**Background**

We are a consumer toy brand and have our products made under contract. We need a radio-controlled robot cat on eight wheels for children from six years. It drives, drifts and does stunts indoors. It stands tall on four of its wheels or lies down on all eight. Our hand controllers exist already and are sold with it. It is a mid-priced toy: cost matters much, but it must look and feel better than the cheapest ones.

**Goals**

- Drive at 0.4 m/s or more on a smooth floor, turn on the spot, and slide sideways out of a fast turn.
- Rise from lying to standing within 1 s, and hold any pose without drawing power.
- Raise its front or its rear end for stunts.
- Show moods with lit eyes and sound, and react to a hand that strokes its head.
- Play for 0.45 h on a charge, at an average draw of 6 W.

**Constraints**

- 100,000 a year.
- Standing size at most 265 mm long, 180 mm wide and 230 mm high, to fit our shelf box.
- Mass at most 600 g with its battery, as children pick it up by the head or a leg.
- Children will twist the legs. A leg must give way to a hand within its swing, and survive 30 N at the paw when it can go no further.
- Supply of 3.7 V, rechargeable. The battery is unplugged and charged outside the toy with our USB lead, which ends in an XT30 connector.
- Radio link at 2.4 GHz to our controllers. The toy must stop by itself if the link is lost.
- Indoor use on dry, hard floors.
- EN 71-1 and EN IEC 62115. The battery must be reachable only with a tool, and no loose screw may come off with its door.

**Design reasoning**

## What the cat has to lift and push

I size the drives for 0.69 kg, since the first mass sum comes out above the limit: body 310 g, battery 21, head 90, arms 4 × 20, wheels 8 × 23, in all 685 g.

- **Rising.** The head puts about 55% of the weight on the front pair of legs. With the legs level, 0.55 × 0.69 × 9.81 × 0.0576 m = 0.21 N m. The feet also skid inward by 57.6 × (1 − sin 42°) = 19 mm, as the wheels of one side are geared to turn the same way, so I allow 0.24. Standing takes 0.14.
- **Driving.** Gathering speed at 1 m/s² takes 0.69 N, and rolling at 5% of the weight 0.34 N. At a 25 mm wheel radius that is 0.013 N m a side.
- **A child's hand.** 30 N at the paw is 30 × 0.0576 = 1.7 N m at the hip.

## Four arms, each with a wheel at both ends

Rigid arms swing at the hips. Each carries one wheel on the hip axis and one at the foot, so the cat stands on the feet or lies on all eight.

| Choice | Taken | Rejected, and why |
|---|---|---|
| Wheel motors | One a side in the body, driving through the hips | In the arms: a 130-size motor is 15.1 mm thick, the whole arm 10.4. Wires would also cross the pivot |
| Gears along an arm | Three idlers between two end gears | One idler: gears of 28.8 mm pitch diameter in an arm 24.8 wide |
| Arm motors | One a pair | One an arm: about 30 g more and two more motor bridges. The price is that a single paw is raised only by hand |
| Holding a pose | Worm | Spur gears alone: the motor would need current to hold 0.14 N m |
| Wheels | Two staggered rows of free rollers | Plain tyres scrub in every turn. One row of four rollers covers only 4 × 47° of the rim |

The arms are 57.6 mm between axes, four pitches of 14.4. Two 50 mm wheels on one arm thus clear each other by 7.6 mm. The stance is 42° out of plumb. The inward stop is at 28°: with both pairs tucked, the foot wheels still clear each other by 2 × (55 − 57.6 sin 28°) − 50 = 5.9 mm. The outward stop is at 152°.

## Wheels that drift

Each roller is 20 mm long, with a flank that follows the 25 mm tread circle. It covers 47°, so eight at 45° overlap and the wheel rolls without gaps. The rollers turn on 1.5 mm steel pins, trapped between three hub layers. They are hard polypropylene, which spins freely and lets the cat slide. They clear the arm by 54 − 52.8 = 1.2 mm.

## From two motors to eight wheels

Three spur stages give 33 × 40 × 35 / (9 × 10 × 10) = 51.3:1. Five idlers carry the drive to both hips, which turn the same way. A 3 mm steel shaft passes through each hollow arm pivot, and its square end turns the hip wheel and the first arm gear.

| Axis | Needed | Rated | Limit |
|---|---|---|---|
| Wheels, a side | 0.013 N m | 0.03 | Stall: 0.0035 × 51.3 × 0.48 = 0.086 |
| Arms, a pair | 0.24 N m | 0.3 for seconds | Clutches: 2 × 0.22 = 0.44. Stall: 0.0035 × 676 × 0.27 = 0.64 |

The efficiencies of 48% and 27% are estimates for greased gears, to be tested.

## Arms that yield to a child

A single-start worm with a 4.8° lead drives a 50-tooth wheel and two spur stages to each arm, 676:1. Each arm has a ramp clutch, and one spring serves both clutches of a pair. They click at 0.22 / 0.0576 = 3.8 N at the paw, before the motor stalls. One click is one pivot tooth, 13.8°, so running against the stops lines a pair up again.

At the stops the clutch no longer helps. A lug on the pivot meets a block in the gearbox lid, so the hand's load stays out of the gear teeth. The lid's dome carries this load with a roof of 2.4 mm. One of 1.3 mm would begin to yield near 15 N at the paw, and twice that strength would leave no margin for the estimate. Strength in bending grows with the square of the thickness: 15 × (2.4 / 1.3)² = 51 N. The dome's wall is as thick, but for 1.5 mm behind the home switch, and its foot reaches to the heads of the lower screws. The switch's window, 4 mm wide, cuts through this wall and into the roof. The 51 N leave it out, so the dome has to be worked out again with it. A switch for each pair gives the controller a known position; other poses are timed.

## Pieces and how they are made

At 100,000 a year every plastic piece is injection moulded. This asks for walls near 1.4 mm, draft, and parting lines on natural edges. The domes of the gearbox lids are thicker, and may sink a little where nobody sees it.

| Pieces | Material | Process and shape |
|---|---|---|
| Back shell, belly, door, helmet, neck, button | ABS | Moulded. The body parts at its rim; a slide forms the chest |
| Visor, badge, ear inserts, side discs, diffusers | PC, tinted | Moulded; visor and badge polished |
| Tail | TPU | Moulded, soft where it may be grabbed |
| 24 hub layers | ABS | Moulded, parted at the roller pins |
| 64 rollers | PP | Moulded; tread grooves run out to the ends |
| Arm cases and covers, gearbox halves and lids, eye baffle | ABS | Moulded in one with their bearings, pin seats or light wells |
| Motor pinions, second gears, idlers, pivots, clutch gears, worms | Acetal | Moulded |
| First, hip and axle gears, worm wheels, cross pinions | PA6 | Moulded |
| Hip and foot shafts | Steel C10C | Cold headed, plated |
| Clutch springs | Spring steel | Coiled |
| Main and eye boards | FR4 | Etched, machine placed |

Bought: four motors, the cell, speaker, switches, connectors, aerial wire, copper foil, push-on clips, the door's screw and insert, 92 roller and gear pins, two cross axles, and 94 thread-forming screws of one diameter.

Separately moulded pieces shrink differently. So in each lid three round seats place it, and the four outer idler pins lie in slots.

## Power, wires and senses

A 14500 cell holds 3.7 × 0.8 = 2.96 Wh, or 0.49 h at 6 W. Four stalled motors draw 4 × 2 = 8 A, which sets the fuse, the main transistor and the 20 AWG leads. The power button only switches transistors. The controller cuts a motor that has stalled for half a second.

Plugged pairs run to motors, hip switches and speaker. A five-core loom goes through the neck to the eye board, with a loop of slack for opening the body. Copper foil under the crown senses a stroking hand. No wire enters an arm.

## Assembly and service

1. Fit gears, pivots and lid to the right gearbox half. Turn it over, load arm drives and motors, close it with the left half, and fit that side's gears and lid.
2. Screw the unit into the belly, then add the main board and its plugs.
3. Build the head, join it to the back shell and close the body with four screws from below.
4. Key on the arms, clip them, and fit foot shafts, gears, covers and wheels.
5. Fit the battery and its door.

Every mesh is greased as it goes in. The arms need no timing.

## Check against the brief

| Target | Verdict |
|---|---|
| 265 × 180 × 230 mm | Met: 237 × 160 × about 206 |
| 600 g | **Missed**: about 690 g. Four metal motors and eight roller wheels cost it. Some 90 g must come out of the plastic pieces before release. That is a fifth of the 440 g that they weigh without the gears, so it has to be worked out which walls, hubs and rollers can be thinner and still bear a child's hands |
| 0.4 m/s | Met by sum: 0.75 × 14,000 / 51.3 = 205 rpm, 0.54 m/s |
| Turn on the spot, drift | Sides driven separately on free rollers; slide to be tested |
| Rise within 1 s | 0.6 s by sum, 48° at 78°/s; to be tested, as the feet must skid |
| Hold a pose without power | By the worm; to be tested with fresh grease |
| Raise front or rear | Met by sum: each pair has its motor, and needs 0.24 N m where its clutches hold 0.44 while both paws share the load |
| Eyes, sound, touch | Met in hardware |
| 0.45 h at 6 W | 0.49 h by sum; little margin, to be tested |
| Leg gives way to a hand | Met by sum: 3.8 N |
| 30 N at a stop | Not shown yet: the lid's dome would begin to yield near 51 N without the home switch's window. Its strength with the window must be worked out before release, and the roof thickened if it falls short; to be tested with 30 N at the paw |
| XT30, battery outside for charging | Met: the cell, 14.5 × 52 mm, comes out through a 23 × 57 mm opening with its XT30 plug |
| 2.4 GHz, stop on lost link | To be tested. There is no brake, so the wheels coast |
| EN 71-1, EN IEC 62115 | Door needs a screwdriver and keeps its screw; the rest to be tested |
| 100,000 a year | Processes suit it |
| Mid-range cost | Not costed. 64 rollers and 94 screws make assembly the main risk |

The model doesn't yet include the changes due before release: it still has the heavier plastic pieces and the softer clutch springs.

Other trade-offs: the gears have no seals, only lips on the shells, so the cat belongs indoors. 
A fault in the clutches is also still open: if one paw takes nearly all the load of a pair as it rises, that clutch clicks, as it holds 0.22 N m of the 0.24 needed. A stiffer clutch spring must bring each clutch above 0.24, which is 4.2 N at the paw.

design.py (build123d, millimetres) builds the pieces and their assembly, and ends with product, the parts list, where each made piece names the folder of its shop programs. Its other words: bodies: what moves as one, the first standing still; joins: how the copies of a body hold; joints: a tree, each at 0 in the pose drawn; stops: copies that meet at the end of a range; loops: pins that close a linkage; couples: gears, screws, belts and cables; followers: pushed along until they touch; rolls: how it runs on the floor; springs: their two ends; cables: drawn only; order: each copy with the way it comes from, and how far; show: about six seconds of the product at work; set: formed after fitting; along: threaded on before the wire is fixed; yearly: how many are made in a year; spec: the ratings, loads, sizes and flows of such a product; drives: what moves each axis. Part 1 of 3:

FILE: design.py
"""Radio-controlled stunt cat: four swing arms and eight omni wheels. It looks along -y; its left side is +x."""

import math
from bisect import bisect
from functools import cache
from itertools import accumulate

from build123d import *


ADD, CUT = Mode.ADD, Mode.SUBTRACT
DRAFT = 0.8
WALL = 1.4
RIB = 1.3

# Thread-forming screws 2.3 and steel pins 2
SCREW, PILOT, CLEAR, HEAD_D, HEAD_H, WELL, BOSS, TOWER = 2.3, 1.9, 2.6, 4.4, 1.9, 4.9, 4.8, 7.6
PIN, PIN_RUN, PIN_TIGHT, GEAR_PIN, WORM_PIN = 2, 2.15, 1.98, (2, 14), (2, 35)
SHAFT, SHAFT_RUN, SHAFT_TIGHT, SHAFT_SQUARE, SQUARE_TIGHT = 3, 3.15, 2.92, 2.1, 2.04
RUN = 0.2  # play of a moulded journal in a moulded bore
ROTOR_TIGHT = 1.94  # on a motor's knurled shaft
TIGHT, PEG_TIGHT = 0.08, 0.04  # interference of moulded keys, and of pegs in a joint that a screw holds
SLOT = 0.3  # a slot for a pin or peg is this much longer than wide, as two mouldings never shrink quite alike

# Stance
WHEEL_R = 25
HIP_Y = 55
ARM_MODULE, ARM_TEETH = 0.6, 24
ARM_PITCH = ARM_MODULE * ARM_TEETH
ARM_L = 4 * ARM_PITCH
SPREAD = 42  # each arm stands this far out of plumb
TUCK, RAISE = 28, 152  # its stops, inward and outward of plumb
HIP_Z = WHEEL_R + ARM_L * math.cos(math.radians(SPREAD))

# Torso: y, half width, top, fullness
TORSO = [(-92.5, 11, 81, 3), (-91, 23, 89, 3), (-88, 33, 98, 3), (-82, 41, 106, 2.9), (-72, 45, 110, 2.9), (-55, 46, 113, 2.8),
         (-38, 45.5, 115, 2.8), (-26, 43, 115, 2.7), (-14, 39.5, 114, 2.6), (6, 38.5, 112.5, 2.6), (25, 40, 119, 2.6), (45, 41, 125, 2.7),
         (62, 41, 124, 2.7), (76, 40.5, 116, 2.7), (86, 34, 104, 2.6), (93, 22, 88, 2.4), (96, 9, 73, 2.3)]
RIM, FLOOR = 59, 53
SHELL = 1.5
LEAN = 1.5
FACET_X, FACET_LEAN, FACET_BLEND, FACET_END = 41.5, 6, 2.5, -10  # the flat of each shoulder
BIB = [(0, 88), (11, 89), (19, 94), (26, 102), (29, 112), (30, 125)]  # x, z
BIB_PLAN = [(0, -100), (34, -90), (33, -62), (28, -42), (24, -25), (15, -9), (0, -3)]
COLLARS = [(1.7, [(0, -84), (14, -80.5), (25, -68), (25.6, -50), (20, -30), (12, -15), (0, -9)]),
           (2.9, [(0, -86), (16, -81.5), (24.2, -67), (23.6, -50), (17, -33), (9, -21), (0, -17)])]
BIB_H, GROOVE = 0.8, 0.6
BANDS = [[(9, 13), (15, 24), (46, 24)], [(14, 56), (30, 41), (46, 37)]]
BAND_W, BAND_FOOT = 1.8, 73
SLASHES = [((24, -12), (31, -3)), ((22, -3), (30, 5))]
CHEST_RIBS = [(26.6, 72), (30.7, 67.6)]
BADGE = [(20, 61), (20, 77), (11.7, 77), (11.7, 86)]
BADGE_BACK, BADGE_FRONT, BADGE_CURVE = -89.6, -92.7, 130
BARS, BAR_PITCH, BAR_FOOT = [83.5, 78.5, 73.5, 70.5], 5.1, 62.5
BADGE_PEGS, BADGE_WALL, STUD, STUD_HEAD = [(-13, 68), (13, 68)], 1.65, 2, (3.6, 0.9)
BUTTON_Y, BUTTON_L, BUTTON_W, BUTTON_TOP, BUTTON_TRAVEL = 9, 9, 13, 114.6, 1.5
TAIL = [(107, 59, 80, 5.2), (114, 59, 80, 5.2), (121, 59.5, 79.5, 5.2), (126, 61.5, 80, 4.9), (131, 65.5, 82, 4.4), (135, 71, 85.5, 3.8), (137.5, 78, 87.5, 2.8), (138.3, 83, 87, 1.6)]  # z, front, back, half width
TAIL_SCREWS, TAIL_LUG = [(-10, 69), (10, 69)], 1.6
BODY_SCREWS, BODY_JOINT = [(x, y) for x in (-30.5, 30.5) for y in (-75, 75)], 86
HIP_HOLE = 13.6

# Battery bay, for a 14500 cell
BAY_W, BAY_L, BAY_TOP, BAY_WALL = 23, 57, 69.2, 1.3
DOOR_W, DOOR_L, DOOR_T, DOOR_SLIDE, TONGUE = 25.6, 60, 1.4, 2.8, 8
DOOR_SCREW, BAY_HOLE, BAY_SOCKET = (7.8, 21.4), (8.3, 5.8), (8.3, -12.5)
DOOR_WELL, DOOR_CUP, DOOR_THREAD, DOOR_SCREW_L, INSERT_D, INSERT_L = 1.7, 3.8, 2, 8, 3, 4
DOOR_CLIP = (DOOR_THREAD, 4.5, 0.7)  # keeps the screw on the door, as EN IEC 62115 asks: bore, outside, height
INSERT_AT = FLOOR + DOOR_WELL + DOOR_T + DOOR_CUP
CELL_D, CELL_L, CELL_X, CELL_Y = 14.5, 52, -3.7, 2.3

# Head, about its centre
HEAD_Y, HEAD_Z, HEAD_A, HEAD_R = -58, 158, 50, 46
NECK_R, NECK_FOOT, NECK_SEAT, NECK_LIP, NECK_HOLE = 22, 107, 37, 41.8, 17
NECK_SCREWS, NECK_FLOOR = [(-14, 0), (14, 0)], 2.4
DISC_R, DISC_DIP, DISC_SEAT, DISC_LIP, DISC_FACE = 18.5, 5.5, 42.4, 46.4, 51
FLANGE_W, FLANGE_T = 1.7, 1.4
NECK_RIBS, DISC_RIBS = (5, (-17.6, -8.8, 0, 8.8, 17.6)), (3, (-14, 0, 14))  # behind the flanges: depth and places
DISC_TICKS = 6
WINDOW = [(0, 20.3), (7, 20.7), (13, 22.2), (19, 23), (25, 21.7), (30.5, 17.8), (34.2, 11.8), (35.5, 5), (35, -2.5), (32.3, -9.5), (27.3, -14.7), (20.3, -17.7), (13.5, -18.9)]
MUZZLE = (9, -12.3)
EYE_X, EYE_Z, EYE_R, PUPIL_R, EYE_GAP, EYE_FRONT = 16.6, 3.6, 13.4, 6.8, 1.6, 31.8
EAR_TURN, EAR_LEAN, EAR_ROOT, EAR_FACE = 45, 25, 45.5, 4
EAR = [(-16, 38), (-13.3, 50), (-8.3, 58.6), (-3.4, 64), (0.6, 65.6), (5, 64.3), (10.7, 60), (16.6, 53.6), (23, 40)]  # along the root, outward
EAR_V = [(-9, 48.4), (-5.6, 55.5), (-0.8, 61.8), (0.4, 62.2), (1.8, 61.6), (7.5, 55.2), (11.3, 49.5), (10.4, 48.6), (9, 48.6), (5.6, 54), (2.6, 57), (1, 57), (-2.2, 53.4), (-4.6, 48.4)]
EAR_PEGS = [(-4.6, 53), (1, 59.6)]
HELMET_SCREWS, HELMET_JOINT = [(-17, 31), (17, 31), (-25, -27), (25, -27)], 14
BAFFLE, BAFFLE_SCREWS, BAFFLE_BACK, BAFFLE_T = (71, 45), [(0, 29), (0, -26)], 24.5, 1.3
EYE_BOARD_SCREWS, EYE_BOARD_AT, EYE_BOARD = [(-26.2, 17.2), (26.2, -10)], 22, (64, 36)
SPEAKER_D, SPEAKER_SEAT, SPEAKER_RIM, SPEAKER_SCREWS = 27, 36, 2.5, [(-15.1, 0), (15.1, 0)]

# Wheel, about its middle
WHEEL_X, ROW = 67, 6.5
ROLLER_R, ROLLER_L, ROLLER_PIN, TREADS = 6.5, 20, (1.5, 24), 5
ROLLER_AT = WHEEL_R - ROLLER_R
SHOE_R, SHOE_H, SHOE_HOLE = 24.3, 4.3, 20
SHOE_RIM, SHOE_CUP = 20.6, 6.6
SHOE_BOSS, SHOE_FLOOR, INNER_WEB, WHEEL_SOCKET = 5.2, 2, 1.1, 9
HUB_R, RECESSES = 11.4, 10
WHEEL_HEX, WHEEL_SEAT = 5.5, 0

# Arm: distances from the cat's middle plane
ARM_IN, ARM_FLOOR, ARM_SPLIT, ARM_ROOF, ARM_OUT = 42.4, 43.9, 49.6, 51.3, 52.8
ARM_R, ARM_WALL = 12.4, 1.5
ARM_GEAR = (44.5, 49.3)
ARM_SEAT, ARM_PIN, ARM_SCREW_SEAT = 46.3, (43.4, 8), 50.8
ARM_SCREWS = [(0.5 * ARM_PITCH, 9), (2.5 * ARM_PITCH, -9), (3.5 * ARM_PITCH, 9)]
ARM_CATCH, ARM_PANEL = ARM_L - 13, (43, 12.4)
JOURNAL, COLLAR_END, SHAFT_END = 7, 58, 56
PIVOT_D, PIVOT_HEX, PIVOT_KEY, PIVOT_END, PIVOT_TIP = 9, 7.5, 3.4, 36.6, 42.5
ARM_CLIP, CLIP_T, CLIP_AT = (SHAFT, 9.7, 1.3), 0.25, ARM_FLOOR + 0.15  # keeps the arm on its pivot

# Gearbox: along the cat, up from the hips, out from the middle plane
PLATE, PLATE_OUT, THRUST, LID, LID_OUT, BEARING_END = 15, 16.2, 17, 27.2, 28.4, PIVOT_END - 0.3
TRAIN, UPPER, SECOND_FROM = (17.2, 20.3), (21.1, 26.8), 23.6
BOX_WALL, BOX_END, BOX_BOTTOM, BOX_TOP, BOX_HUMP = 1.1, 68, -13, 24, 27.4
BOX_SCREWS = [*[(end * x, y) for x, y in ((44.7, -10.5), (65.5, -10.5), (57, 21.5)) for end in (1, -1)], (-14, 24.9)]
TIE_SCREWS = [(83, -8.2), (67.5, 29.9)]
MOTOR_PINION, PINION, SHIFT, BACKLASH = 9, 10, 0.3, 0.2
MODULE, FIRST, SECOND, IDLER, HIP_TEETH = 0.5, 33, 40, 37, 35
WORM_MODULE, WORM_D, WORM_WHEEL = 0.5, 6, 50
CLUTCH_MODULE, CLUTCH_TEETH, PIVOT_MODULE, PIVOT_TEETH = 0.6, 52, 0.8, 26
WHEEL_RATIO = FIRST * SECOND * HIP_TEETH / (MOTOR_PINION * PINION**2)
ARM_RATIO = WORM_WHEEL * CLUTCH_TEETH * PIVOT_TEETH / PINION**2
HIP_BEARING, HIP_COLLAR, HIP_COLLAR_D = 19.1, (23.6, 24.4), 4.6
DOME_R, DOME_ROOF, DOME_TOP, SHOULDER_D = 9.3, 30.9, 33.3, 11
CAM_R, CAM_ANGLE, CAM_CORNER = 9, 19, 0.8  # each pivot's lug: it meets the stops, and works the home switch
STOP_R, STOP_ANGLE = SHOULDER_D / 2 + 0.3, 20
HOME, HOME_ANGLE, HOME_FACE, HOME_TIP, HOME_TRAVEL = (6, 8, 3), 156, 10.8, 8.5, (-0.3, 0.7)
CROSS_AXLE = (SHAFT, 60)
CLUTCH_GEAR, DOG_FLOOR, DOG_H, DOG_RING, DOG_RAMP, CLUTCH_SLIP = (11.4, 14.4), 12.5, 0.8, (4.6, 6.6), 50, 0.22
SPRING_WIRE, SPRING_D, SPRING_COILS, SPRING_FREE, SPRING_L = 0.8, 7.4, 5.5, 14, 10
SPRING_PILOT, CLAW_ROOM = 0.5, 0.6  # the room is left at each claw's tip while both clutches of a pair click
MOTOR_W, MOTOR_H, MOTOR_L, MOTOR_NOSE, MOTOR_CAP, MOTOR_SHAFT, ROTOR_L = 20.1, 15.1, 25, (6.15, 1.7), (10, 2.3), 9.4, 38  # FA-130 outline
MOTOR_RPM, MOTOR_STALL, MOTOR_OHMS = 14000, 0.0035, 1.85
WORM_FROM, WORM_TURNS, WORM_TIP, WORM_FACE = 7.2, 5, 2.5, 3


def polar(at, length, angle):
    return at[0] + length * math.cos(math.radians(angle)), at[1] + length * math.sin(math.radians(angle))


def bearing(a, b):
    return math.degrees(math.atan2(b[1] - a[1], b[0] - a[0]))


def centres(module, teeth, pinion=PINION):
    """From a shifted pinion to its wheel."""
    return module * ((pinion + teeth) / 2 + SHIFT)


def meeting(a, from_a, b, from_b):
    """The point at those distances from a and b, left of the line between them."""
    d = math.dist(a, b)
    return polar(a, from_a, bearing(a, b) + math.degrees(math.acos((from_a**2 + d**2 - from_b**2) / (2 * from_a * d))))


HIPS = [(-HIP_Y, 0), (HIP_Y, 0)]
IDLERS = [(k * MODULE * IDLER, 0) for k in range(-2, 3)]
WHEEL_MOTOR = (20, 14.8)
FIRST_AT = polar(WHEEL_MOTOR, centres(MODULE, FIRST, MOTOR_PINION), 169)
SECOND_AT = meeting(IDLERS[2], centres(MODULE, IDLER), FIRST_AT, centres(MODULE, SECOND))
BOX_PINS = [*IDLERS, FIRST_AT, SECOND_AT]
CROSS = polar(HIPS[1], centres(PIVOT_MODULE, PIVOT_TEETH), 100)
WORM_WHEEL_AT = polar(CROSS, centres(CLUTCH_MODULE, CLUTCH_TEETH), -4)
ARM_MOTOR = (WORM_WHEEL_AT[0] - 11, WORM_WHEEL_AT[1] - (WORM_D + WORM_MODULE * WORM_WHEEL) / 2)
WORM_LEAD = math.pi * WORM_MODULE
WORM_TO = WORM_FROM + WORM_TURNS * WORM_LEAD
LUG_Y, LUG_X, LUG_Z, LUG_T = 74, 21.5, 61, 2.4

# Boards and connectors (JST PH, side entry: pitch, height, length; XT30 for the cell: width, height, pitch)
PCB = 1.2
MAIN_W, MAIN_FRONT, MAIN_BACK = 50, -33, 33
MAIN_SCREWS = [(11.6, 3), (-11.6, -3)]
MAIN_Z = HIP_Z + BOX_HUMP
PH, PLUG_OUT = (2, 4.8, 7.6), 2
XT30, XT30_SOCKET, XT30_PLUG, XT30_CUP = (10.2, 5.2, 5), 10.7, 7, 3
POWER_PADS, FOIL_PAD = [(11.2, -2.9), (6.6, -2.9)], (8, 19)
AERIAL_D, AERIAL_PAD = 1, (-17.5, 23)  # its solder joint hangs behind the hump of the gearbox
MAIN_SOCKETS = {"rear home": (2, 4.4, 1), "rear motor": (2, 11.4, 1), "left motor": (2, 18.4, 1), "front home": (2, -18.4, -1),
                "head": (5, -5.6, -1), "speaker": (2, 4.4, -1), "front motor": (2, 11.4, -1), "right motor": (2, 18.4, -1)}  # ways, x, end
SWITCH_W, SWITCH_H, STEM, STEM_TOP = 8, 8.4, (2.4, 3), 13.3


def pad(sketch, z0, z1, mode=ADD, draft=DRAFT, on=Plane.XY):
    """Extrudes a sketch from z0 to z1 in the part being built; it narrows on the way by the draft."""
    add(prisms(sketch, z0, z1, draft, on), mode=mode)


def prisms(sketch, z0, z1, draft=DRAFT, on=Plane.XY):
    way = Vector(0, 0, abs(z1 - z0))
    top = lambda wire: Pos(way) * wire.offset_2d(-way.Z * math.tan(math.radians(draft)), Kind.INTERSECTION)
    solids = [Solid.make_loft([face.outer_wire(), top(face.outer_wire())], True) if draft else Solid.extrude(face, way) for face in sketch.faces()]
    return [on * (Pos(0, 0, z0) * (s if z1 > z0 else s.mirror(Plane.XY))) for s in solids]


def post(d, z0, z1, at=((0, 0),), mode=ADD, draft=DRAFT, on=Plane.XY):
    """Bosses or holes, d across at z0; they narrow toward z1 by the draft."""
    add(cones(d, z0, z1, at, draft, on), mode=mode)


def cones(d, z0, z1, at=((0, 0),), draft=DRAFT, on=Plane.XY):
    h = abs(z1 - z0)
    planes = [Plane((x, y, z0), x_dir=(0.6, 0.8, 0), z_dir=(0, 0, z1 - z0)) for x, y in at]
    return [on * (Solid.make_cone(d / 2, d / 2 - h * math.tan(math.radians(draft)), h, p) if draft else Solid.make_cylinder(d / 2, h, p)) for p in planes]


def pilots(z0, z1, at=((0, 0),), on=Plane.XY):
    """Cored holes for thread-forming screws, which enter at z0."""
    post(PILOT, z0, z1, at, CUT, 0.5, on)


def slots(d, z0, z1, at, longer=SLOT, draft=0.5, on=Plane.XY):
    """Seats for pins or pegs, d wide, with a lead-in at z0. Each is drawn out along its line from the origin."""
    way, taper = math.copysign(0.3, z1 - z0), abs(z1 - z0) * math.tan(math.radians(draft))
    rim = lambda w, z: Pos(0, 0, z) * stadium(w, longer).face().outer_wire()
    slot = Solid.make_loft([rim(d + 0.4, z0), rim(d, z0 + way), rim(d - 2 * taper, z1)], True)
    add([on * (Pos(*xy) * Rot(0, 0, bearing((0, 0), xy)) * slot) for xy in at], mode=CUT)


def turned(profile, on=Plane.XY, seam=37):
    """A solid of revolution through the points (r, z)."""
    face = Face(Wire.make_polygon([(*polar((0, 0), r, seam), z) for r, z in profile]))
    return on * Solid.revolve(face, 360, Axis.Z)


def outline(points, radius=0):
    with BuildSketch() as s:
        add(Face(Wire.make_polygon(points)))
        if radius:
            fillet(s.vertices(), radius)
    return s.sketch


def oblong(w, h, at=((0, 0),), radius=0, turn=0):
    with BuildSketch() as s:
        with Locations(*at):
            RectangleRounded(w, h, radius, rotation=turn) if radius else Rectangle(w, h, rotation=turn)
    return s.sketch


def stadium(width, longer):
    with BuildSketch() as s:
        SlotCenterToCenter(longer, width) if longer else Circle(width / 2)
    return s.sketch


def square(flats):
    return oblong(flats, flats)


def hexagon(flats):
    with BuildSketch() as s:
        RegularPolygon(flats / 2, 6, major_radius=False)
    return s.sketch


def sector(inner, outer, start, end, at=(0, 0)):
    """The part of a ring between two bearings."""
    with BuildSketch() as s:
        with BuildLine():
            for r in (inner, outer):
                ThreePointArc(*(polar(at, r, a) for a in (start, (start + end) / 2, end)))
            for a in (start, end):
                Line(polar(at, inner, a), polar(at, outer, a))
        make_face()
    face = s.sketch.face()
    return face if face.normal_at().Z > 0 else -face


def both(half):
    """A symmetric outline from its right half."""
    return [*half, *[(-x, y) for x, y in half[::-1] if x]]


def loop(points, z=0):
    return Wire([Edge.make_spline([Vector(x, y, z) for x, y in points], periodic=True)])


def spaced(count, radius, start=0):
    return [polar((0, 0), radius, start + 360 * k / count) for k in range(count)]


FRONT = Plane.XZ  # x to the left of the cat, y up, z forward
SIDE = Plane.YZ  # x backward, y up, z to the left of the cat


# Torso

def row_at(y, k):
    """Column k of the torso's rows at y, on a curve that never overshoots them."""
    i = min(max(bisect([r[0] for r in TORSO], y) - 1, 0), len(TORSO) - 2)
    rate = lambda j: (TORSO[j + 1][k] - TORSO[j][k]) / (TORSO[j + 1][0] - TORSO[j][0])
    slope = lambda j: rate(min(j, len(TORSO) - 2)) if j in (0, len(TORSO) - 1) else 2 * rate(j - 1) * rate(j) / (rate(j - 1) + rate(j)) if rate(j - 1) * rate(j) > 0 else 0
    h = TORSO[i + 1][0] - TORSO[i][0]
    t = (y - TORSO[i][0]) / h
    return (1 + 2 * t) * (1 - t) ** 2 * TORSO[i][k] + t * (1 - t) ** 2 * h * slope(i) + t * t * (3 - 2 * t) * TORSO[i + 1][k] + t * t * (t - 1) * h * slope(i + 1)


NOSE, RUMP = TORSO[0][0], TORSO[-1][0]


@cache
def stations(count=34):
    """Places along the torso, evenly spaced along its plan."""
    ys = [NOSE + (RUMP - NOSE) * k / 2000 for k in range(2001)]
    run = [0, *accumulate(math.hypot(b - a, 1.3 * (row_at(b, 1) - row_at(a, 1))) for a, b in zip(ys, ys[1:]))]
    return [ys[min(bisect(run, run[-1] * k / (count - 1)) - 1, 2000)] for k in range(count - 1)] + [RUMP]


def flank(x, y, z, depth):
    """Flattens the shoulder, with a blend all round the flat."""
    flat = FACET_X - depth - (z - RIM) * math.tan(math.radians(FACET_LEAN)) + max(y - FACET_END, 0)
    return min(x, flat) - max(FACET_BLEND - abs(x - flat), 0) ** 2 / (4 * FACET_BLEND)


def arch(y, depth, foot, spans=18):
    """The torso's section at y, so deep under the skin."""
    near = [(y + abs(depth) * math.sin(a), depth * math.cos(a)) for a in (math.pi * k / 60 for k in range(-30, 31))]
    near = [(min(max(at, NOSE), RUMP), rise) for at, rise in near if NOSE - 1e-6 <= at <= RUMP + 1e-6]
    half, top = ((min if depth > 0 else max)(row_at(at, k) - rise for at, rise in near) for k in (1, 2))
    power, high, lean = 2 / row_at(min(max(y, NOSE), RUMP), 3), top - foot, math.tan(math.radians(LEAN))
    fine = []
    for k in range(401):
        c, rise = math.cos(k * math.pi / 400), abs(math.sin(k * math.pi / 400)) ** power * high * (0 < k < 400)
        fine.append(Vector(math.copysign(flank((half - lean * rise) * abs(c) ** power, y, foot + rise, depth), c), y * (1 - lean * rise / RUMP), foot + rise))
    run = [0, *accumulate((b - a).length for a, b in zip(fine, fine[1:]))]
    spots = [(bisect(run, s := run[-1] * k / spans) - 1, s) for k in range(1, spans)]
    points = [fine[0], *(fine[i] + (fine[i + 1] - fine[i]) * ((s - run[i]) / (run[i + 1] - run[i])) for i, s in spots), fine[-1]]
    ways = [way.normalized() * (run[-1] / spans) for way in (fine[1] - fine[0], fine[-1] - fine[-2])]
    return Wire([Edge.make_spline(points, ways, parameters=list(range(spans + 1)), scale=False), Edge.make_line(fine[-1], fine[0])])


@cache
def torso(depth=0):
    """The back as a solid, so deep under its skin; layers under the skin reach below the rim."""
    shrink = lambda y: y + depth * (NOSE + RUMP - 2 * y) / (RUMP - NOSE)
    return Solid.make_loft([arch(shrink(y), depth, RIM - 0.5 * (depth > 0)) for y in stations()])


def upright(half, z0=85, z1=130, lean=0.8):
    """A drafted column on a curved plan."""
    middle = (half[0][1] + half[-1][1]) / 2
    size = lambda f: [(x * f, middle + (y - middle) * f) for x, y in both(half)]
    return Solid.make_loft([loop(size(1 + lean / 40), z0), loop(size(1 - lean / 40), z1)], True)


def stroke(a, b, width):
    with BuildSketch() as s:
        SlotCenterPoint(((a[0] + b[0]) / 2, (a[1] + b[1]) / 2), b, width)
    return s.sketch


def strip(line, width):
    """A band along a line that runs outward from the spine."""
    rises = [width / 2 / math.cos(math.radians((bearing((abs(a[0]), a[1]), (abs(b[0]), b[1]))))) for a, b in zip(line, line[1:])]
    halves = [rises[0], *[(p + q) / 2 for p, q in zip(rises, rises[1:])], rises[-1]]
    return outline([(x, y - h) for (x, y), h in zip(line, halves)] + [(x, y + h) for (x, y), h in zip(line, halves)][::-1])


def badge_outline(grow=0):
    return outline(both([(x + grow, z + (grow if z > BADGE[0][1] else -grow)) for x, z in BADGE]), 0.6)


def button_outline(grow=0):
    with BuildSketch() as s:
        with Locations((0, BUTTON_Y)):
            SlotOverall(BUTTON_W + 2 * grow, BUTTON_L + 2 * grow)
    return s.sketch


def hip_slot(grow=0):
    """The way of each pivot through the flank, open downward."""
    r = HIP_HOLE / 2 + grow
    with BuildSketch() as s:
        for y, _ in HIPS:
            with BuildLine():
                ThreePointArc((y - r, HIP_Z), (y, HIP_Z + r), (y + r, HIP_Z))
                Polyline((y + r, HIP_Z), (y + r + 0.6, RIM - 3), (y - r - 0.6, RIM - 3), (y - r, HIP_Z))
            make_face()
    return s.sketch


def tail_hole():
    _, front, back, half = TAIL[0]
    return oblong(2 * half + 0.5, back - front + 0.6, [(0, (front + back) / 2)], 3.4)


@cache
def back_room():
    """The inside of the back shell, less its bosses and seats."""
    with BuildPart() as room:
        add(torso(SHELL))
        post(2 * NECK_R + 4.2, NECK_FOOT - NECK_FLOOR, 125, [(0, HEAD_Y)], CUT, -DRAFT)
        add(prisms(outline([(-93, 57), (BADGE_BACK + 1.5, 57), (BADGE_BACK + 1.9, 91), (-93, 91)]), -23, 23, 0, SIDE), mode=CUT)
        post(BOSS, BODY_JOINT, 112, BODY_SCREWS, CUT, -0.5)
        post(BOSS, TAIL[0][0] + TAIL_LUG, 125, TAIL_SCREWS, CUT, -DRAFT)
    return room.part


def make_back_shell():
    with BuildPart() as shell:
        add(torso())
        bib = Face(Wire([Edge.make_spline([(x, z) for x, z in [(-x, z) for x, z in BIB[:0:-1]] + BIB]), Edge.make_line(BIB[-1], (-BIB[-1][0], BIB[-1][1]))]))
        add(torso(-BIB_H) & upright(BIB_PLAN, 80) & prisms(bib, -10, 100, 0, FRONT)[0])
        for height, plan in COLLARS:
            add(torso(-height) & upright(plan, 95))
        ribs = oblong(1.8, 11, [(s * x, z) for x, z in CHEST_RIBS for s in (1, -1)], 0.8)
        add([torso(-GROOVE) & rib for rib in prisms(ribs, 82, 95, DRAFT, FRONT)])
        for side in (1, -1):
            front, rear = (prisms(strip([(side * x, y) for x, y in band], BAND_W + 0.8), RIM - 1, 128, 0.6)[0] for band in BANDS)
            apron = prisms(oblong(10, BANDS[1][-1][1] - BANDS[0][-1][1] + 1, [(side * 41, (BANDS[0][-1][1] + BANDS[1][-1][1] + 1) / 2)]), RIM - 1, BAND_FOOT, 0)[0]
            add(torso(-GROOVE) & front.fuse(rear, apron))
        grooves = [prisms(stroke((s * a[0], a[1]), (s * b[0], b[1]), 1.8), 115, 92, 0.6)[0] for a, b in SLASHES for s in (1, -1)]
        add([groove - torso(GROOVE) for groove in grooves], mode=CUT)
        pad(button_outline(1.8), 111.2, 113.4, draft=10)
        add(back_room(), mode=CUT)
        seat = NECK_R + 0.1
        add(turned([(0, NECK_FOOT), (seat, NECK_FOOT), (seat + 0.2, 115.4), (seat + 2, 115.6), (seat + 9, 123), (0, 123)], Plane((0, HEAD_Y, 0))), mode=CUT)
        post(NECK_HOLE, NECK_FOOT + 1, 100, [(0, HEAD_Y)], CUT, 0)
        post(CLEAR, NECK_FOOT + 1, 100, [(x, HEAD_Y + y) for x, y in NECK_SCREWS], CUT, 0)
        pad(badge_outline(0.2), -BADGE_BACK, 95, CUT, -DRAFT, FRONT)
        post(STUD + 0.2, 95, 86, BADGE_PEGS, CUT, 0, FRONT)
        pad(button_outline(0.45), 108, 116, CUT, -DRAFT)
        pad(tail_hole(), 100, 130, CUT, -0.5)
        for side in (1, -1):
            pad(hip_slot(), side * 35, side * 45, CUT, 0, SIDE)
        pilots(BODY_JOINT, BODY_JOINT + 12.5, BODY_SCREWS)
        pilots(TAIL[0][0], TAIL[0][0] + 9.5, TAIL_SCREWS)
    return shell.part


def plan(inset, z):
    """The rim of the torso, drawn in by inset."""
    half = [(0, NOSE), *[(flank(row_at(y, 1), y, RIM, 0), y) for y in stations(26)], (0, RUMP)]
    middle, reach = (NOSE + RUMP) / 2, (RUMP - NOSE) / 2
    return loop([(x * (1 - inset / 40), middle + (y - middle) * (1 - inset / reach)) for x, y in both(half)], z)


def make_belly():
    lip, top = RIM + 2, BAY_TOP + BAY_WALL
    lugs = [(x, y) for x in (-LUG_X, LUG_X) for y in (-LUG_Y, LUG_Y)]
    with BuildPart() as belly:
        add(Solid.make_loft([plan(inset, z) for inset, z in ((8, FLOOR), (4.8, 53.8), (2.3, 55.2), (0.7, 56.8), (0.2, 58), (0.1, RIM))]))
        add(Solid.make_loft([plan(2.15, RIM - 1), plan(2.35, lip)], True))
        add(Solid.make_loft([plan(inset, z) for inset, z in ((8.4, FLOOR + WALL), (5.4, 55.15), (3.7, 56.6), (3.4, RIM), (3.35, lip + 0.5))]), mode=CUT)
        pad(oblong(48, 10, [(0, BADGE_BACK - 1.5)]), RIM, lip + 1, CUT, 0)
        post(9, FLOOR + 1, FLOOR - 0.9, BODY_SCREWS, draft=15)
        # Tongues close the slots under the pivots
        for side in (1, -1):
            pad(oblong(1.9, HIP_HOLE + 0.2, [(side * 38.4, y) for y, _ in HIPS]), RIM - 2.8, HIP_Z - 4, draft=1.5)
            post(HIP_HOLE, side * 34, side * 44, [(y, HIP_Z) for y, _ in HIPS], CUT, 0, SIDE)
        # Battery bay, screw towers and gearbox bosses
        pad(oblong(DOOR_W + 3.6, DOOR_L + DOOR_SLIDE + 3.6, [(0, DOOR_SLIDE / 2)], 2), FLOOR + 1, FLOOR + 3.1)
        pad(oblong(BAY_W + 2 * BAY_WALL + 0.4, BAY_L + 2 * BAY_WALL + 0.4, radius=3), top, FLOOR + 2, draft=-0.5)
        post(TOWER, BODY_JOINT, FLOOR + WALL - 0.1, BODY_SCREWS, draft=-0.5)
        post(BOSS, LUG_Z, FLOOR + 1, lugs, draft=-DRAFT)
        pad(oblong(DOOR_W + 0.4, DOOR_L + DOOR_SLIDE + 0.4, [(0, DOOR_SLIDE / 2)], 1), FLOOR + DOOR_T, FLOOR - 1, CUT, -DRAFT)
        pad(oblong(BAY_W, BAY_L, radius=1.5), BAY_TOP, FLOOR, CUT, -0.5)
        post(2 * INSERT_D + 0.2, INSERT_AT, BAY_TOP + 1, [DOOR_SCREW], draft=-0.5)
        pad(oblong(2.6, 5.4, [(DOOR_SCREW[0] + 2.8, DOOR_SCREW[1])]), INSERT_AT + 0.4, BAY_TOP + 1, draft=-0.5)
        pad(oblong(1.2, 4.4, [(CELL_X - 3.4, CELL_Y - CELL_L / 2 - 3.2)]), FLOOR + 5, BAY_TOP + 1, draft=-0.5)
        # A wall parts the cell from the cradle of its connector, which comes out on its slack lead to be unplugged
        x, y = BAY_SOCKET[0] - XT30[1] / 2 - 1.2, BAY_SOCKET[1]
        pad(oblong(1.2, 33, [(x, y + 8.4)]), FLOOR + 3.6, BAY_TOP + 1, draft=-0.5)
        pad(oblong(2.2, 1.2, [(x + 0.9, y + XT30_SOCKET + 1.1), (x + 0.9, y - XT30_PLUG - 1.1)]), FLOOR + 4, BAY_TOP + 1, draft=-0.5)
        pad(oblong(3.6, 1.2, [(x + 1.6, y + 5), (x + 1.6, y - 3)]), FLOOR + DOOR_T + XT30[0] + 0.3, BAY_TOP + 1, draft=-0.5)
        pad(oblong(TONGUE + 0.6, 4, [(0, -DOOR_L / 2 + 1.4)]), FLOOR - 1, FLOOR + 3.6, CUT, 0)
        pad(oblong(TONGUE + 0.6, 3, [(0, -DOOR_L / 2 - 2)]), FLOOR + WALL, FLOOR + 3.6, CUT, 0)
        pad(oblong(XT30[1] + 0.6, XT30[0] + 0.6, [BAY_HOLE], 0.4), BAY_TOP - 1, top + 1, CUT, 0)  # the socket passes
        post(INSERT_D, INSERT_AT, INSERT_AT + INSERT_L + 1.4, [DOOR_SCREW], CUT, 0)
        post(3.6, top, INSERT_AT + INSERT_L + 2.6, [DOOR_SCREW], CUT)
        pilots(LUG_Z, FLOOR + 1.4, lugs)
        post(WELL, BODY_JOINT - WALL, FLOOR - 1, BODY_SCREWS, CUT, -0.5)
        post(CLEAR, BODY_JOINT - 3, BODY_JOINT + 1, BODY_SCREWS, CUT, 0)
    return belly.part


def make_battery_door():
    with BuildPart() as door:
        pad(oblong(DOOR_W, DOOR_L, radius=1), DOOR_T, 0)
        pad(oblong(TONGUE, 2.4, [(0, -DOOR_L / 2 + 1.2)]), DOOR_T, WALL + 0.1, draft=0)
        pad(oblong(TONGUE, 5, [(0, -DOOR_L / 2 - 0.1)], 0.5), WALL + 0.1, WALL + 1.4, draft=0)
        pad(oblong(12, 1, [(-2, 16 + 2.5 * k) for k in range(4)], 0.4), 0, 0.4, CUT, 0)
        # The clip on the screw rides in a cup, and lands on its floor just after the thread has left the insert
        post(7, DOOR_T, INSERT_AT - FLOOR, [DOOR_SCREW], draft=0.5)
        post(DOOR_CLIP[1] + 0.3, DOOR_WELL + DOOR_T, INSERT_AT - FLOOR, [DOOR_SCREW], CUT, -0.5)
        post(4.4, DOOR_WELL, 0, [DOOR_SCREW], CUT, -DRAFT)
        post(DOOR_THREAD + 0.3, 0, DOOR_WELL + DOOR_T, [DOOR_SCREW], CUT, 0)
    return door.part


def make_badge(staked=True):
    """Its back lies on z = 0. Its studs are moulded long, and staked inside the chest."""
    crown = BADGE_BACK - BADGE_FRONT
    face = lambda h: Solid.make_cylinder(BADGE_CURVE, 40, Plane((0, 55, h - BADGE_CURVE), x_dir=(1, 0, 0), z_dir=(0, 1, 0)))
    with BuildPart() as badge:
        add(prisms(badge_outline(), 0, 5)[0] & face(crown))
        add(prisms(badge_outline(-1), 0.5, 6, 0)[0] - face(crown - 0.5), mode=CUT)
        for k in range(1 - len(BARS), len(BARS)):
            bar = oblong(2.8, BARS[abs(k)] - BAR_FOOT, [(k * BAR_PITCH, (BARS[abs(k)] + BAR_FOOT) / 2)], 0.8)
            add(prisms(bar, 0.5, 4.5, 5)[0] & face(crown + 0.6))
        d, h = STUD_HEAD
        post(STUD, 0, -BADGE_WALL, BADGE_PEGS, draft=0)
        post(d if staked else STUD, -BADGE_WALL, -BADGE_WALL - h * (1 if staked else (d / STUD) ** 2), BADGE_PEGS, draft=0)
    return badge.part


def make_button():
    foot = MAIN_Z + PCB + SWITCH_H + BUTTON_TRAVEL + 0.4
    with BuildPart() as button:
        pad(button_outline(), foot + 2, BUTTON_TOP - 0.6)
        fillet(button.edges().group_by(Axis.Z)[-1], 1)
        pad(oblong(1.6, BUTTON_L - 3.4, [(x, BUTTON_Y) for x in (-3, 0, 3)], 0.6), BUTTON_TOP - 0.6, BUTTON_TOP, draft=10)
        pad(button_outline(1.5), foot + 2, foot + 3.2)  # keeps it captive under the shell
        pad(button_outline(-1.3), foot + 2, BUTTON_TOP - 2, CUT)
        post(5.4, foot, BUTTON_TOP - 1.5, [(0, BUTTON_Y)], draft=-0.5)
        pad(oblong(STEM[0] - TIGHT, STEM[1] - TIGHT, [(0, BUTTON_Y)]), foot, foot + 3, CUT, 0)
        pad(oblong(STEM[0] - 0.6, STEM[1] - 0.6, [(0, BUTTON_Y)]), foot + 2, BUTTON_TOP - 2, CUT, 0)
    return button.part


def tail_section(z, front, back, half):
    """A blade with three flutes in each side."""
    side = [(0.55, -0.97), (0.95, -0.78), (0.84, -0.52), (1, -0.26), (0.86, 0), (1, 0.26), (0.84, 0.52), (0.93, 0.78), (0.5, 0.96)]
    ring = both([(0, -1), *side, (0, 1)])
    points = [Vector(x * half, (front + back) / 2 + y * (back - front) / 2, z) for x, y in ring[4:] + ring[:4]]
    return Wire([Edge.make_spline(points, periodic=True, parameters=list(range(len(points) + 1)))])


def tail_core():
    """The hollow in the tail's root."""
    return prisms(oblong(5.4, 12, [(0, 70)], 2), TAIL[0][0], 128, 3)[0]


def make_tail():
    root = TAIL[0][0]
    with BuildPart() as tail:
        add(Solid.make_loft([tail_section(*row) for row in TAIL]))
        pad(oblong(2 * TAIL_SCREWS[1][0] + 7, 7, [(0, TAIL_SCREWS[0][1])], 3), root, root + TAIL_LUG, draft=0)
        add(tail_core(), mode=CUT)
        post(CLEAR, root, root + TAIL_LUG, TAIL_SCREWS, CUT, 0)
    return tail.part


# Head

DISC_PLANES = [Plane((0, 0, 0), x_dir=(0, s, 0), z_dir=(s * math.cos(math.radians(DISC_DIP)), 0, -math.sin(math.radians(DISC_DIP)))) for s in (1, -1)]
NECK_PLANE = Plane((0, 0, 0), x_dir=(0, 1, 0), z_dir=(0, 0, -1))
PORTS = [(DISC_PLANES[0], DISC_R, DISC_SEAT, DISC_LIP, 2.4), (DISC_PLANES[1], DISC_R, DISC_SEAT, DISC_LIP, 2.4), (NECK_PLANE, NECK_R, NECK_SEAT, NECK_LIP, 1.6)]
SEAT_SLOPE = 0.1


@cache
def ball(depth=0, seam=-60):
    """The helmet as a solid, so deep under its skin."""
    plane = Plane((0, 0, 0), x_dir=(1, 0, 0), z_dir=(0, -math.sin(math.radians(seam)), math.cos(math.radians(seam))))
    arc = Edge.make_ellipse(HEAD_A - depth, HEAD_R - depth, plane, 0, 180)
    return Solid.revolve(Face(Wire([arc, Edge.make_line(arc @ 1, arc @ 0)])), 360, Axis.X)


def ear_point(u, d, forward=0, side=1):
    """u along the ear's root, d outward, on the leaning plane of its ridge or so far before it."""
    c, s = math.cos(math.radians(EAR_TURN)), math.sin(math.radians(EAR_TURN))
    return Vector(side * (u * c + d * s), (d - EAR_ROOT) * math.tan(math.radians(EAR_LEAN)) - forward, d * c - u * s)


def ear_section(inset, forward, side):
    foot, tip = EAR[0][1], EAR[4][1]
    points = [ear_point(2 + (u - 2) * (1 - inset / 17), foot + (d - foot) * (1 - inset * 1.15 / (tip - foot)), forward, side) for u, d in EAR]
    return Wire([Edge.make_spline(points, parameters=list(range(len(points)))), Edge.make_line(points[-1], points[0])])


def ear(side, rows):
    return Solid.make_loft([ear_section(inset, forward, side) for inset, forward in rows])


def ear_prism(points, f0, f1, side):
    return Solid.extrude(Face(Wire.make_polygon([ear_point(u, d, f0, side) for u, d in points])), (0, f0 - f1, 0))


def ear_hollow(f0, f1, side):
    """The hollow of an ear, in which its insert lies."""
    rim = EAR_V[:8]
    corners = Wire.make_polygon(rim).offset_2d(0.1, Kind.INTERSECTION).vertices()
    return ear_prism([tuple(corners.sort_by_distance(p)[0])[:2] for p in rim], f0, f1, side)


def ear_pegs(d, f0, f1, side):
    return [Solid.make_cylinder(d / 2, f0 - f1, Plane(ear_point(u, v, f0, side), z_dir=(0, 1, 0))) for u, v in EAR_PEGS]


@cache
def behind():
    """All that lies behind the helmet's seam, which leans back along the ridge of each ear."""
    with BuildPart() as space:
        add(Solid.make_box(160, 80, 160, Plane((-80, 0, -80))))
        add([ear_prism([(-130, 30), (130, 30), (130, 130), (-130, 130)], 60, 0, side) for side in (1, -1)], mode=CUT)
    return space.part


def window(grow=0):
    """The visor's outline, notched for the muzzle."""
    middle = 2
    size = lambda x, z: (x * (1 + grow / 35.5), middle + (z - middle) * (1 + grow / 20))
    curve = [size(x, z) for x, z in [(-x, z) for x, z in WINDOW[:0:-1]] + WINDOW]
    x, z = MUZZLE[0] - 0.4 * grow, MUZZLE[1] - grow
    with BuildSketch() as s:
        with BuildLine():
            Spline(curve)
            Polyline(curve[-1], (x, z), (-x, z), curve[0])
        make_face()
    return s.sketch


def muzzle():
    """A bevelled plate that stands proud under the visor and runs out toward the chin."""
    ring = lambda half, forward: Wire.make_polygon([(x, -forward, z) for x, z in both(half)])
    wedge = Solid.make_loft([ring([(13, -5), (19, -18), (15, -40)], 27), ring([(6.6, -16.4), (9.6, -22), (13, -40)], 48)], True)
    return wedge & Pos(0, -4.2, 4.2) * ball()


@cache
def helmet_room():
    """The inside of the helmet, with a seat for each flange."""
    with BuildPart() as room:
        add(ball(WALL))
        add([turned([(0, seat + r * SEAT_SLOPE), (r + 6, seat - 6 * SEAT_SLOPE), (r + 6, 55), (0, 55)], plane) for plane, r, seat, _, _ in PORTS], mode=CUT)
    return room.part


@cache
def helmet_skin():
    with BuildPart() as skin:
        add(ball())
        for side in (1, -1):
            add(ear(side, [(0, 0), (0.3, 1.8), (1, 3.2), (2.2, EAR_FACE)]).fuse(ear(side, [(0, 0), (0.6, -2.6), (2.6, -6.5), (6, -11), (10, -15)])))
        for plane, r, seat, lip, width in PORTS:
            add(turned([(r - 2, seat), (r + width, seat), (r + width, lip - 0.9), (r + width - 0.6, lip - 0.2), (r - 2, lip + 0.2)], plane))
        groove = Face(Wire.make_polygon([Vector(x, -r, 0).rotate(Axis.X, -30) for x, r in ((0, HEAD_R - 0.5), (1, HEAD_R + 0.5), (-1, HEAD_R + 0.5))]))
        add(Solid.revolve(groove, 110, Axis((0, 0, 0), (-1, 0, 0))), mode=CUT)
    return skin.part


def ear_rooms():
    return [ear(side, [(3, EAR_FACE - 2.2), (2, 0)]).fuse(ear(side, [(2, 0), (2.7, -2.4), (4.8, -6), (8.6, -10)])) for side in (1, -1)]


def port_ribs(way):
    """Slotted ribs that back the flanges of neck and discs all round, in the front (-1) or rear half."""
    ribs = []
    for (plane, r, seat, _, _), (depth, places) in zip(PORTS, (DISC_RIBS, DISC_RIBS, NECK_RIBS)):
        across = Plane((0, 0, 0), x_dir=plane.z_dir, z_dir=(0, way, 0))
        for u in places:
            slot_end = math.sqrt((r + FLANGE_W + 0.2) ** 2 - (abs(u) - 0.5) ** 2) if u else r + 0.7
            ribs += prisms(oblong(depth, 1.1, [(seat - FLANGE_T - 0.35 - depth / 2, u)]), math.sqrt((r - 2.4) ** 2 - u**2), 36, -0.5, across)
            ribs += prisms(oblong(5, 1, [(seat, u)]), slot_end, 36, -0.5, across)
    return ribs


def port_holes(grow=0):
    return [cones(2 * (r + grow) + 0.3, seat - 0.3, 56, draft=0, on=plane)[0] for plane, r, seat, lip, _ in PORTS]


def make_helmet_front():
    with BuildPart() as room:
        add(helmet_room())
        add(port_ribs(-1), mode=CUT)
        post(BOSS, HELMET_JOINT, 40, HELMET_SCREWS, CUT, -DRAFT, FRONT)
        post(BOSS, BAFFLE_BACK + BAFFLE_T, 45, BAFFLE_SCREWS, CUT, -DRAFT, FRONT)
    with BuildPart() as half:
        add(helmet_skin())
        add(ball(-0.6) & prisms(window(2), 20, 50, 0, FRONT)[0])
        add(muzzle())
        add([Solid.make_sphere(2, Plane((x, -37, 25), z_dir=(1, 0, 0.3))) for x in (-5, 5)])
        add([room.part, *ear_rooms()], mode=CUT)
        add(behind(), mode=CUT)
        add(prisms(window(), 26, 50, 0, FRONT)[0] - ball(WALL + 1), mode=CUT)
        add(port_holes(), mode=CUT)
        for side in (1, -1):
            add([ear_hollow(EAR_FACE + 1, EAR_FACE - 1.1, side), *ear_pegs(1.4, EAR_FACE, 0, side)], mode=CUT)
        pilots(HELMET_JOINT, HELMET_JOINT + 11, HELMET_SCREWS, FRONT)
        pilots(BAFFLE_BACK, BAFFLE_BACK + 8.5, BAFFLE_SCREWS, FRONT)
    return half.part


def make_helmet_rear():
    with BuildPart() as room:
        add(helmet_room())
        add(port_ribs(1), mode=CUT)
        post(TOWER + 0.3, -1, -45, HELMET_SCREWS, CUT, -0.5, FRONT)
        # Speaker pocket
        face, r = SPEAKER_SEAT - SPEAKER_RIM, SPEAKER_D / 2
        add(turned([(r + 1.4, -face - 0.4), (r + 1.6, -46), (r - 1.5, -46), (r - 1.3, -SPEAKER_SEAT), (r + 0.1, -SPEAKER_SEAT), (r + 0.2, -face - 0.4)], FRONT), mode=CUT)
        add([c - cones(SPEAKER_D + 0.3, -30, -SPEAKER_SEAT, draft=0, on=FRONT)[0] for c in cones(BOSS, -face, -46, SPEAKER_SCREWS, -DRAFT, FRONT)], mode=CUT)
    with BuildPart() as half:
        add(helmet_skin())
        add([room.part, *ear_rooms()], mode=CUT)
        add(behind(), mode=Mode.INTERSECT)
        # Each tower ends in a cup that centres the front half's boss
        post(TOWER + 0.3, -1, HELMET_JOINT + 1.5, HELMET_SCREWS, draft=0.5, on=FRONT)
        post(BOSS + 0.2, HELMET_JOINT, HELMET_JOINT + 2, HELMET_SCREWS, CUT, -8, FRONT)
        add(port_holes(), mode=CUT)
        post(WELL, HELMET_JOINT - WALL, -45, HELMET_SCREWS, CUT, -0.5, FRONT)
        post(CLEAR, HELMET_JOINT - 3, HELMET_JOINT + 1, HELMET_SCREWS, CUT, 0, FRONT)
        pilots(-face, -face - 8.6, SPEAKER_SCREWS, FRONT)
        for k, length in enumerate((9, 16, 19, 16, 9)):
            pad(oblong(length, 1.6, [(0, 4 * k - 8)], 0.7), -40, -48, CUT, 0, FRONT)
    return half.part


VISOR_BACK = WALL + 1.25


def make_visor():
    with BuildPart() as visor:
        add(ball(0.2) & prisms(window(-0.2), 20, 50, 0, FRONT)[0])
        add(ball(WALL + 0.1) & prisms(window(1.6), 20, 50, 0, FRONT)[0])
        add(ball(VISOR_BACK), mode=CUT)
        add(ball(WALL + 0.2) & prisms(window(-1.6), 20, 50, 0, FRONT)[0], mode=CUT)
    return visor.part


def make_left_ear_insert():
    with BuildPart() as insert:
        add(ear_prism(EAR_V, EAR_FACE + 0.15, EAR_FACE - 1.1, 1))
        add(ear_pegs(1.3, EAR_FACE - 0.6, EAR_FACE - 3, 1))
    return insert.part


def make_right_ear_insert():
    with BuildPart() as insert:
        mirror(make_left_ear_insert(), Plane.YZ)
    return insert.part

def flange(r, seat):
    """The profile of a flange that lies on a port's seat, from inside outward."""
    return [(r + FLANGE_W, seat - FLANGE_T - 0.2), (r + FLANGE_W, seat - 0.05 - FLANGE_W * SEAT_SLOPE), (r, seat - 0.05)]


def key_notches(r, seat):
    pad(oblong(3, 1.5, [(r + 1.9, 0), (-r - 1.9, 0)]), seat - 3, seat + 1, CUT, 0)


def make_side_disc():
    back, top = DISC_SEAT - FLANGE_T - 0.2, DISC_FACE
    with BuildPart() as disc:
        add(turned([(0, top - 1.5), (15.6, top - 1.8), (16.7, top - 3), (17, back), *flange(DISC_R, DISC_SEAT), (DISC_R - 0.15, top - 2.6), (17.4, top - 1.6),
                    (17.2, top + 0.2), (16.6, top + 0.8), (15.6, top + 0.8), (15, top - 0.2), (11.8, top - 0.1), (11.4, top + 0.9), (10.6, top + 0.9), (10.2, top), (0, top)]))
        for k in range(DISC_TICKS):
            pad(oblong(1.8, 1, [(17.2, 0)]), top - 2.8, top + 1.1, draft=2, on=Plane(Rot(0, 0, 360 * k / DISC_TICKS)))
        tips, roots = spaced(3, 16, 90), spaced(3, 5.6, 30)
        for k, tip in enumerate(tips):
            for root in (roots[k], roots[(k + 1) % 3]):
                pad(stroke(root, tip, 1.2), top - 0.5, top + 1.5, draft=4)
        add(turned([(0, top - 1), (6.8, top - 1), (6.5, top + 2.8), (6, top + 3.2), (5.4, top + 3.2), (5, top + 2.2), (3.6, top + 2.2), (3.3, top + 3.6), (0, top + 3.6)]))
        pad(hexagon(3.6), top + 3.6, top + 2.8, CUT, 0)
        post(10, top - 2, top + 0.9, mode=CUT, draft=3)
        key_notches(DISC_R, DISC_SEAT)
    return disc.part


def make_neck():
    """Its z runs down from the centre of the head."""
    foot, top, screws = HEAD_Z - NECK_FOOT, NECK_SEAT - FLANGE_T - 0.2, [(y, x) for x, y in NECK_SCREWS]
    with BuildPart() as neck:
        add(turned([(NECK_R - 1.7, top), *flange(NECK_R, NECK_SEAT), (NECK_R - 0.2, foot - 0.5), (NECK_R - 0.7, foot), (NECK_HOLE / 2, foot), (NECK_HOLE / 2, foot - 1.6), (NECK_R - 1.9, foot - 1.6)]))
        post(BOSS, foot - 8, foot - 1, screws, draft=-DRAFT)
        pad(oblong(RIB, 5, [(0, s * (NECK_R - 3.8)) for s in (1, -1)]), foot - 7.6, foot - 1, draft=-0.5)
        pilots(foot, foot - 8, screws)
        key_notches(NECK_R, NECK_SEAT)
    return neck.part


EYES = [(-EYE_X, EYE_Z), (EYE_X, EYE_Z)]
ARC_T = 1.5


def eye_arc(grow=0):
    with BuildSketch() as s:
        Circle(EYE_R + grow)
        Circle(PUPIL_R - grow, mode=CUT)
        with Locations((0, EYE_GAP / 2 - grow)):
            Rectangle(40, 20, align=(Align.CENTER, Align.MAX), mode=CUT)
    return s.sketch


def make_eye_diffuser():
    with BuildPart() as arc:
        extrude(eye_arc(-0.1), -ARC_T)
    return arc.part


def make_eye_baffle():
    """Shapes the four arcs of light and presses the visor into its window. Its z runs forward from the centre of the head."""
    front = BAFFLE_BACK + BAFFLE_T
    with BuildPart() as baffle:
        pad(oblong(*BAFFLE, [(0, 2)], 18), BAFFLE_BACK, front, draft=0)
        pad(oblong(16, BAFFLE_SCREWS[0][1] - BAFFLE_SCREWS[1][1] + 6, [(0, (BAFFLE_SCREWS[0][1] + BAFFLE_SCREWS[1][1]) / 2)], 3), BAFFLE_BACK, front, draft=0)
        post(2 * EYE_R + 2.4, EYE_FRONT, front, EYES, draft=-DRAFT)
        post(2 * EYE_R + 2.4, BAFFLE_BACK, EYE_BOARD_AT, EYES)
        add([c & ball(VISOR_BACK + 0.05) for c in cones(3.6, front, 42, [(x, z) for x in (-19, 19) for z in (22.4, -17.4)])])
        post(BOSS, EYE_BOARD_AT, EYE_BOARD_AT + 6.5, EYE_BOARD_SCREWS, draft=0.5)
        for x, z in EYES:
            for turn in (0, 180):
                on = Plane(Location((x, z, 0), turn))
                pad(eye_arc(), EYE_FRONT - ARC_T, EYE_FRONT, CUT, 0, on)
                pad(eye_arc(-0.5), EYE_FRONT - ARC_T, EYE_BOARD_AT, CUT, -DRAFT, on)
        post(2 * PUPIL_R - 2.4, EYE_BOARD_AT, EYE_FRONT - RIB, EYES, CUT)
        pilots(EYE_BOARD_AT, EYE_BOARD_AT + 5.4, EYE_BOARD_SCREWS)
        post(CLEAR, BAFFLE_BACK, front, BAFFLE_SCREWS, CUT, 0)
    return baffle.part


def make_touch_pad():
    with BuildPart() as foil:
        add(ball(WALL + 0.02) & prisms(oblong(20, 14, [(0, -11)], 2), 30, 50, 0)[0])
        add(ball(WALL + 0.17), mode=CUT)
    return foil.part


# Wheels

def barrel():
    """A roller's flank follows the wheel's circle."""
    flank = [(math.sqrt(WHEEL_R**2 - z**2) - ROLLER_AT, z) for z in (ROLLER_L * k / 4 for k in range(-2, 3))]
    with BuildPart() as part:
        with BuildSketch(Plane.XZ.rotated((0, 0, 180 / TREADS))):
            with BuildLine():
                Spline(flank)
                Polyline(flank[-1], (0, ROLLER_L / 2), (0, -ROLLER_L / 2), flank[0])
            make_face()
        revolve(axis=Axis.Z)
    return part.part


def tread():
    """The lens that each groove of a roller runs round."""
    half_w, half_l, tip = 2.3, 6.5, 0.2
    with BuildSketch() as s:
        with BuildLine():
            for side in (1, -1):
                ThreePointArc((side * tip, -half_l), (side * half_w, 0), (side * tip, half_l))
                Line((-tip, side * half_l), (tip, side * half_l))
        make_face()
    return s.sketch


def groove_floor():
    """Seen along the roller, a groove's floor lies a quarter of a millimetre under the edge of its lens."""
    with BuildSketch() as s:
        with BuildLine():
            for side in (1, -1):
                ThreePointArc((5.6, 0), (5.85, side * 1.4), (5.75, side * 3.2))
            Polyline((5.75, 3.2), (7, 3.2), (7, -3.2), (5.75, -3.2))
        make_face()
    return s.sketch


def make_roller():
    """Hard and stiff, so that it spins freely on its pin and the cat drifts."""
    # The grooves run out toward the ends
    upper, lower = (prisms(groove_floor(), 0, end * ROLLER_L / 2, -2)[0] for end in (1, -1))
    groove = upper.fuse(lower) - prisms(tread(), 3.5, 8, 0, SIDE)[0]
    with BuildPart() as roller:
        add(barrel())
        with PolarLocations(0, TREADS):
            add(groove, mode=CUT)
        post(ROLLER_PIN[0] + 0.15, -ROLLER_L / 2, ROLLER_L / 2, mode=CUT, draft=0)
        for end in (1, -1):  # cored from both ends
            add(turned([(1.55, end * ROLLER_L / 2), (3.7, end * ROLLER_L / 2), (3.6, end * 0.8), (1.65, end * 0.8)]), mode=CUT)
    return roller.part


def roller_pockets():
    """Room for four rollers between the spokes."""
    half, neck = ROLLER_L / 2 + 0.4, ROLLER_AT - 4.9
    with BuildSketch() as pocket:
        with BuildLine():
            ThreePointArc((neck, -half), (HUB_R + 0.2, 0), (neck, half))
            Polyline((neck, half), (30, half), (30, -half), (neck, -half))
        make_face()
    return [Rot(0, 0, 45 + 90 * k) * prisms(pocket.sketch, SHOE_H + 1, -1, 1)[0] for k in range(4)]


def spider(inside):
    """Four spokes from their pin plane up, each ending in a shoe that is rounded off along the tread."""
    tread = [(SHOE_R - 0.1, 0), (SHOE_R - 0.25, 1.8), (SHOE_R - 0.7, 3.4), (SHOE_R - 1.4, SHOE_H)]
    return turned([*tread, *inside], seam=45).cut(*roller_pockets())


def pin_seats():
    """Half grooves for the roller pins and the dimples between the studs, at the pin plane."""
    d, length = ROLLER_PIN
    seats = [Rot(0, 0, 45 + 90 * k) * Solid.make_cylinder(d / 2 + 0.03, length + 0.3, Plane((ROLLER_AT, -length / 2 - 0.15, 0), z_dir=(0, 1, 0))) for k in range(4)]
    return seats + [Rot(0, 0, 90 * k + a) * Solid.make_box(2, 1.5, 1.6, Plane((SHOE_R - 0.7, -0.75, -0.8))) for k in range(4) for a in (-5.5, 5.5)]


def stud_notches(angles=(-11, 0, 11)):
    return [Rot(0, 0, 90 * k + a) * Solid.make_box(3, 2, 3, Plane((SHOE_R - 1.7, -1, 2))) for k in range(4) for a in angles]


def hub_layer(web, notches):
    add(spider([(SHOE_RIM + 0.3, SHOE_H), (SHOE_RIM, web), (0, web), (0, 0)]))
    add(pin_seats() + stud_notches(notches), mode=CUT)


def make_outer_hub():
    """z = 0 is the plane of the outer row's pins."""
    with BuildPart() as hub:
        hub_layer(WALL, (-11, 0, 11))
        rib = Solid.make_loft([Wire.make_polygon([(r, -w, 1.2), (r, w, 1.2), (r, top, h), (r, -top, h)]) for r, w, top, h in ((8.6, 4.4, 1.3, 3.5), (15.5, 2.1, 0.7, 3.3), (21.4, 2, 0.5, 3.6))], True)
        with PolarLocations(0, 4):
            add(rib)
        add(turned([(0, 1), (9.7, 1), (9.4, 3.7), (9, 4), (8.3, 4), (7.8, 2.8), (3.9, 2.8), (3.7, 4), (3.3, 4.2), (0, 4.2)]))
        for k in range(RECESSES):
            pad(oblong(2.6, 2.1, [(5.7, 0)], 0.5), 3, 1, CUT, 0, Plane(Rot(0, 0, 360 * k / RECESSES)))
        # Screw well and pegs
        post(7.2, 0, HUB_FLOOR - ROW)
        post(4.7, HUB_FLOOR - ROW + RIB, 5, mode=CUT, draft=-0.5)
        post(CLEAR, HUB_FLOOR - ROW, 0, mode=CUT, draft=0)
        post(PILOT + PEG_TIGHT, 0, -3, spaced(4, SHOE_HOLE), draft=0.5)
    return hub.part


def make_inner_hub():
    """A screw in each shoe keeps the seats of its two pins shut. The bore centres it on the middle layer's socket."""
    shoes = spaced(4, SHOE_HOLE)
    with BuildPart() as hub:
        hub_layer(INNER_WEB, (-11, 11))
        post(SHOE_CUP, INNER_WEB, WALL + HEAD_H + 0.3, shoes)
        bore(WHEEL_SOCKET, 0, 2)
        post(WELL - 0.2, WALL, 5, shoes, CUT, -0.5)
        post(CLEAR, 0, 2, shoes, CUT, 0)
    return hub.part


HUB_FLOOR = WHEEL_SEAT + 1.6
ROWS = [Pos(0, 0, ROW) * Rot(180, 0, 0), Pos(0, 0, -ROW) * Rot(0, 0, 45)]  # the pin planes, as seen from the middle layer
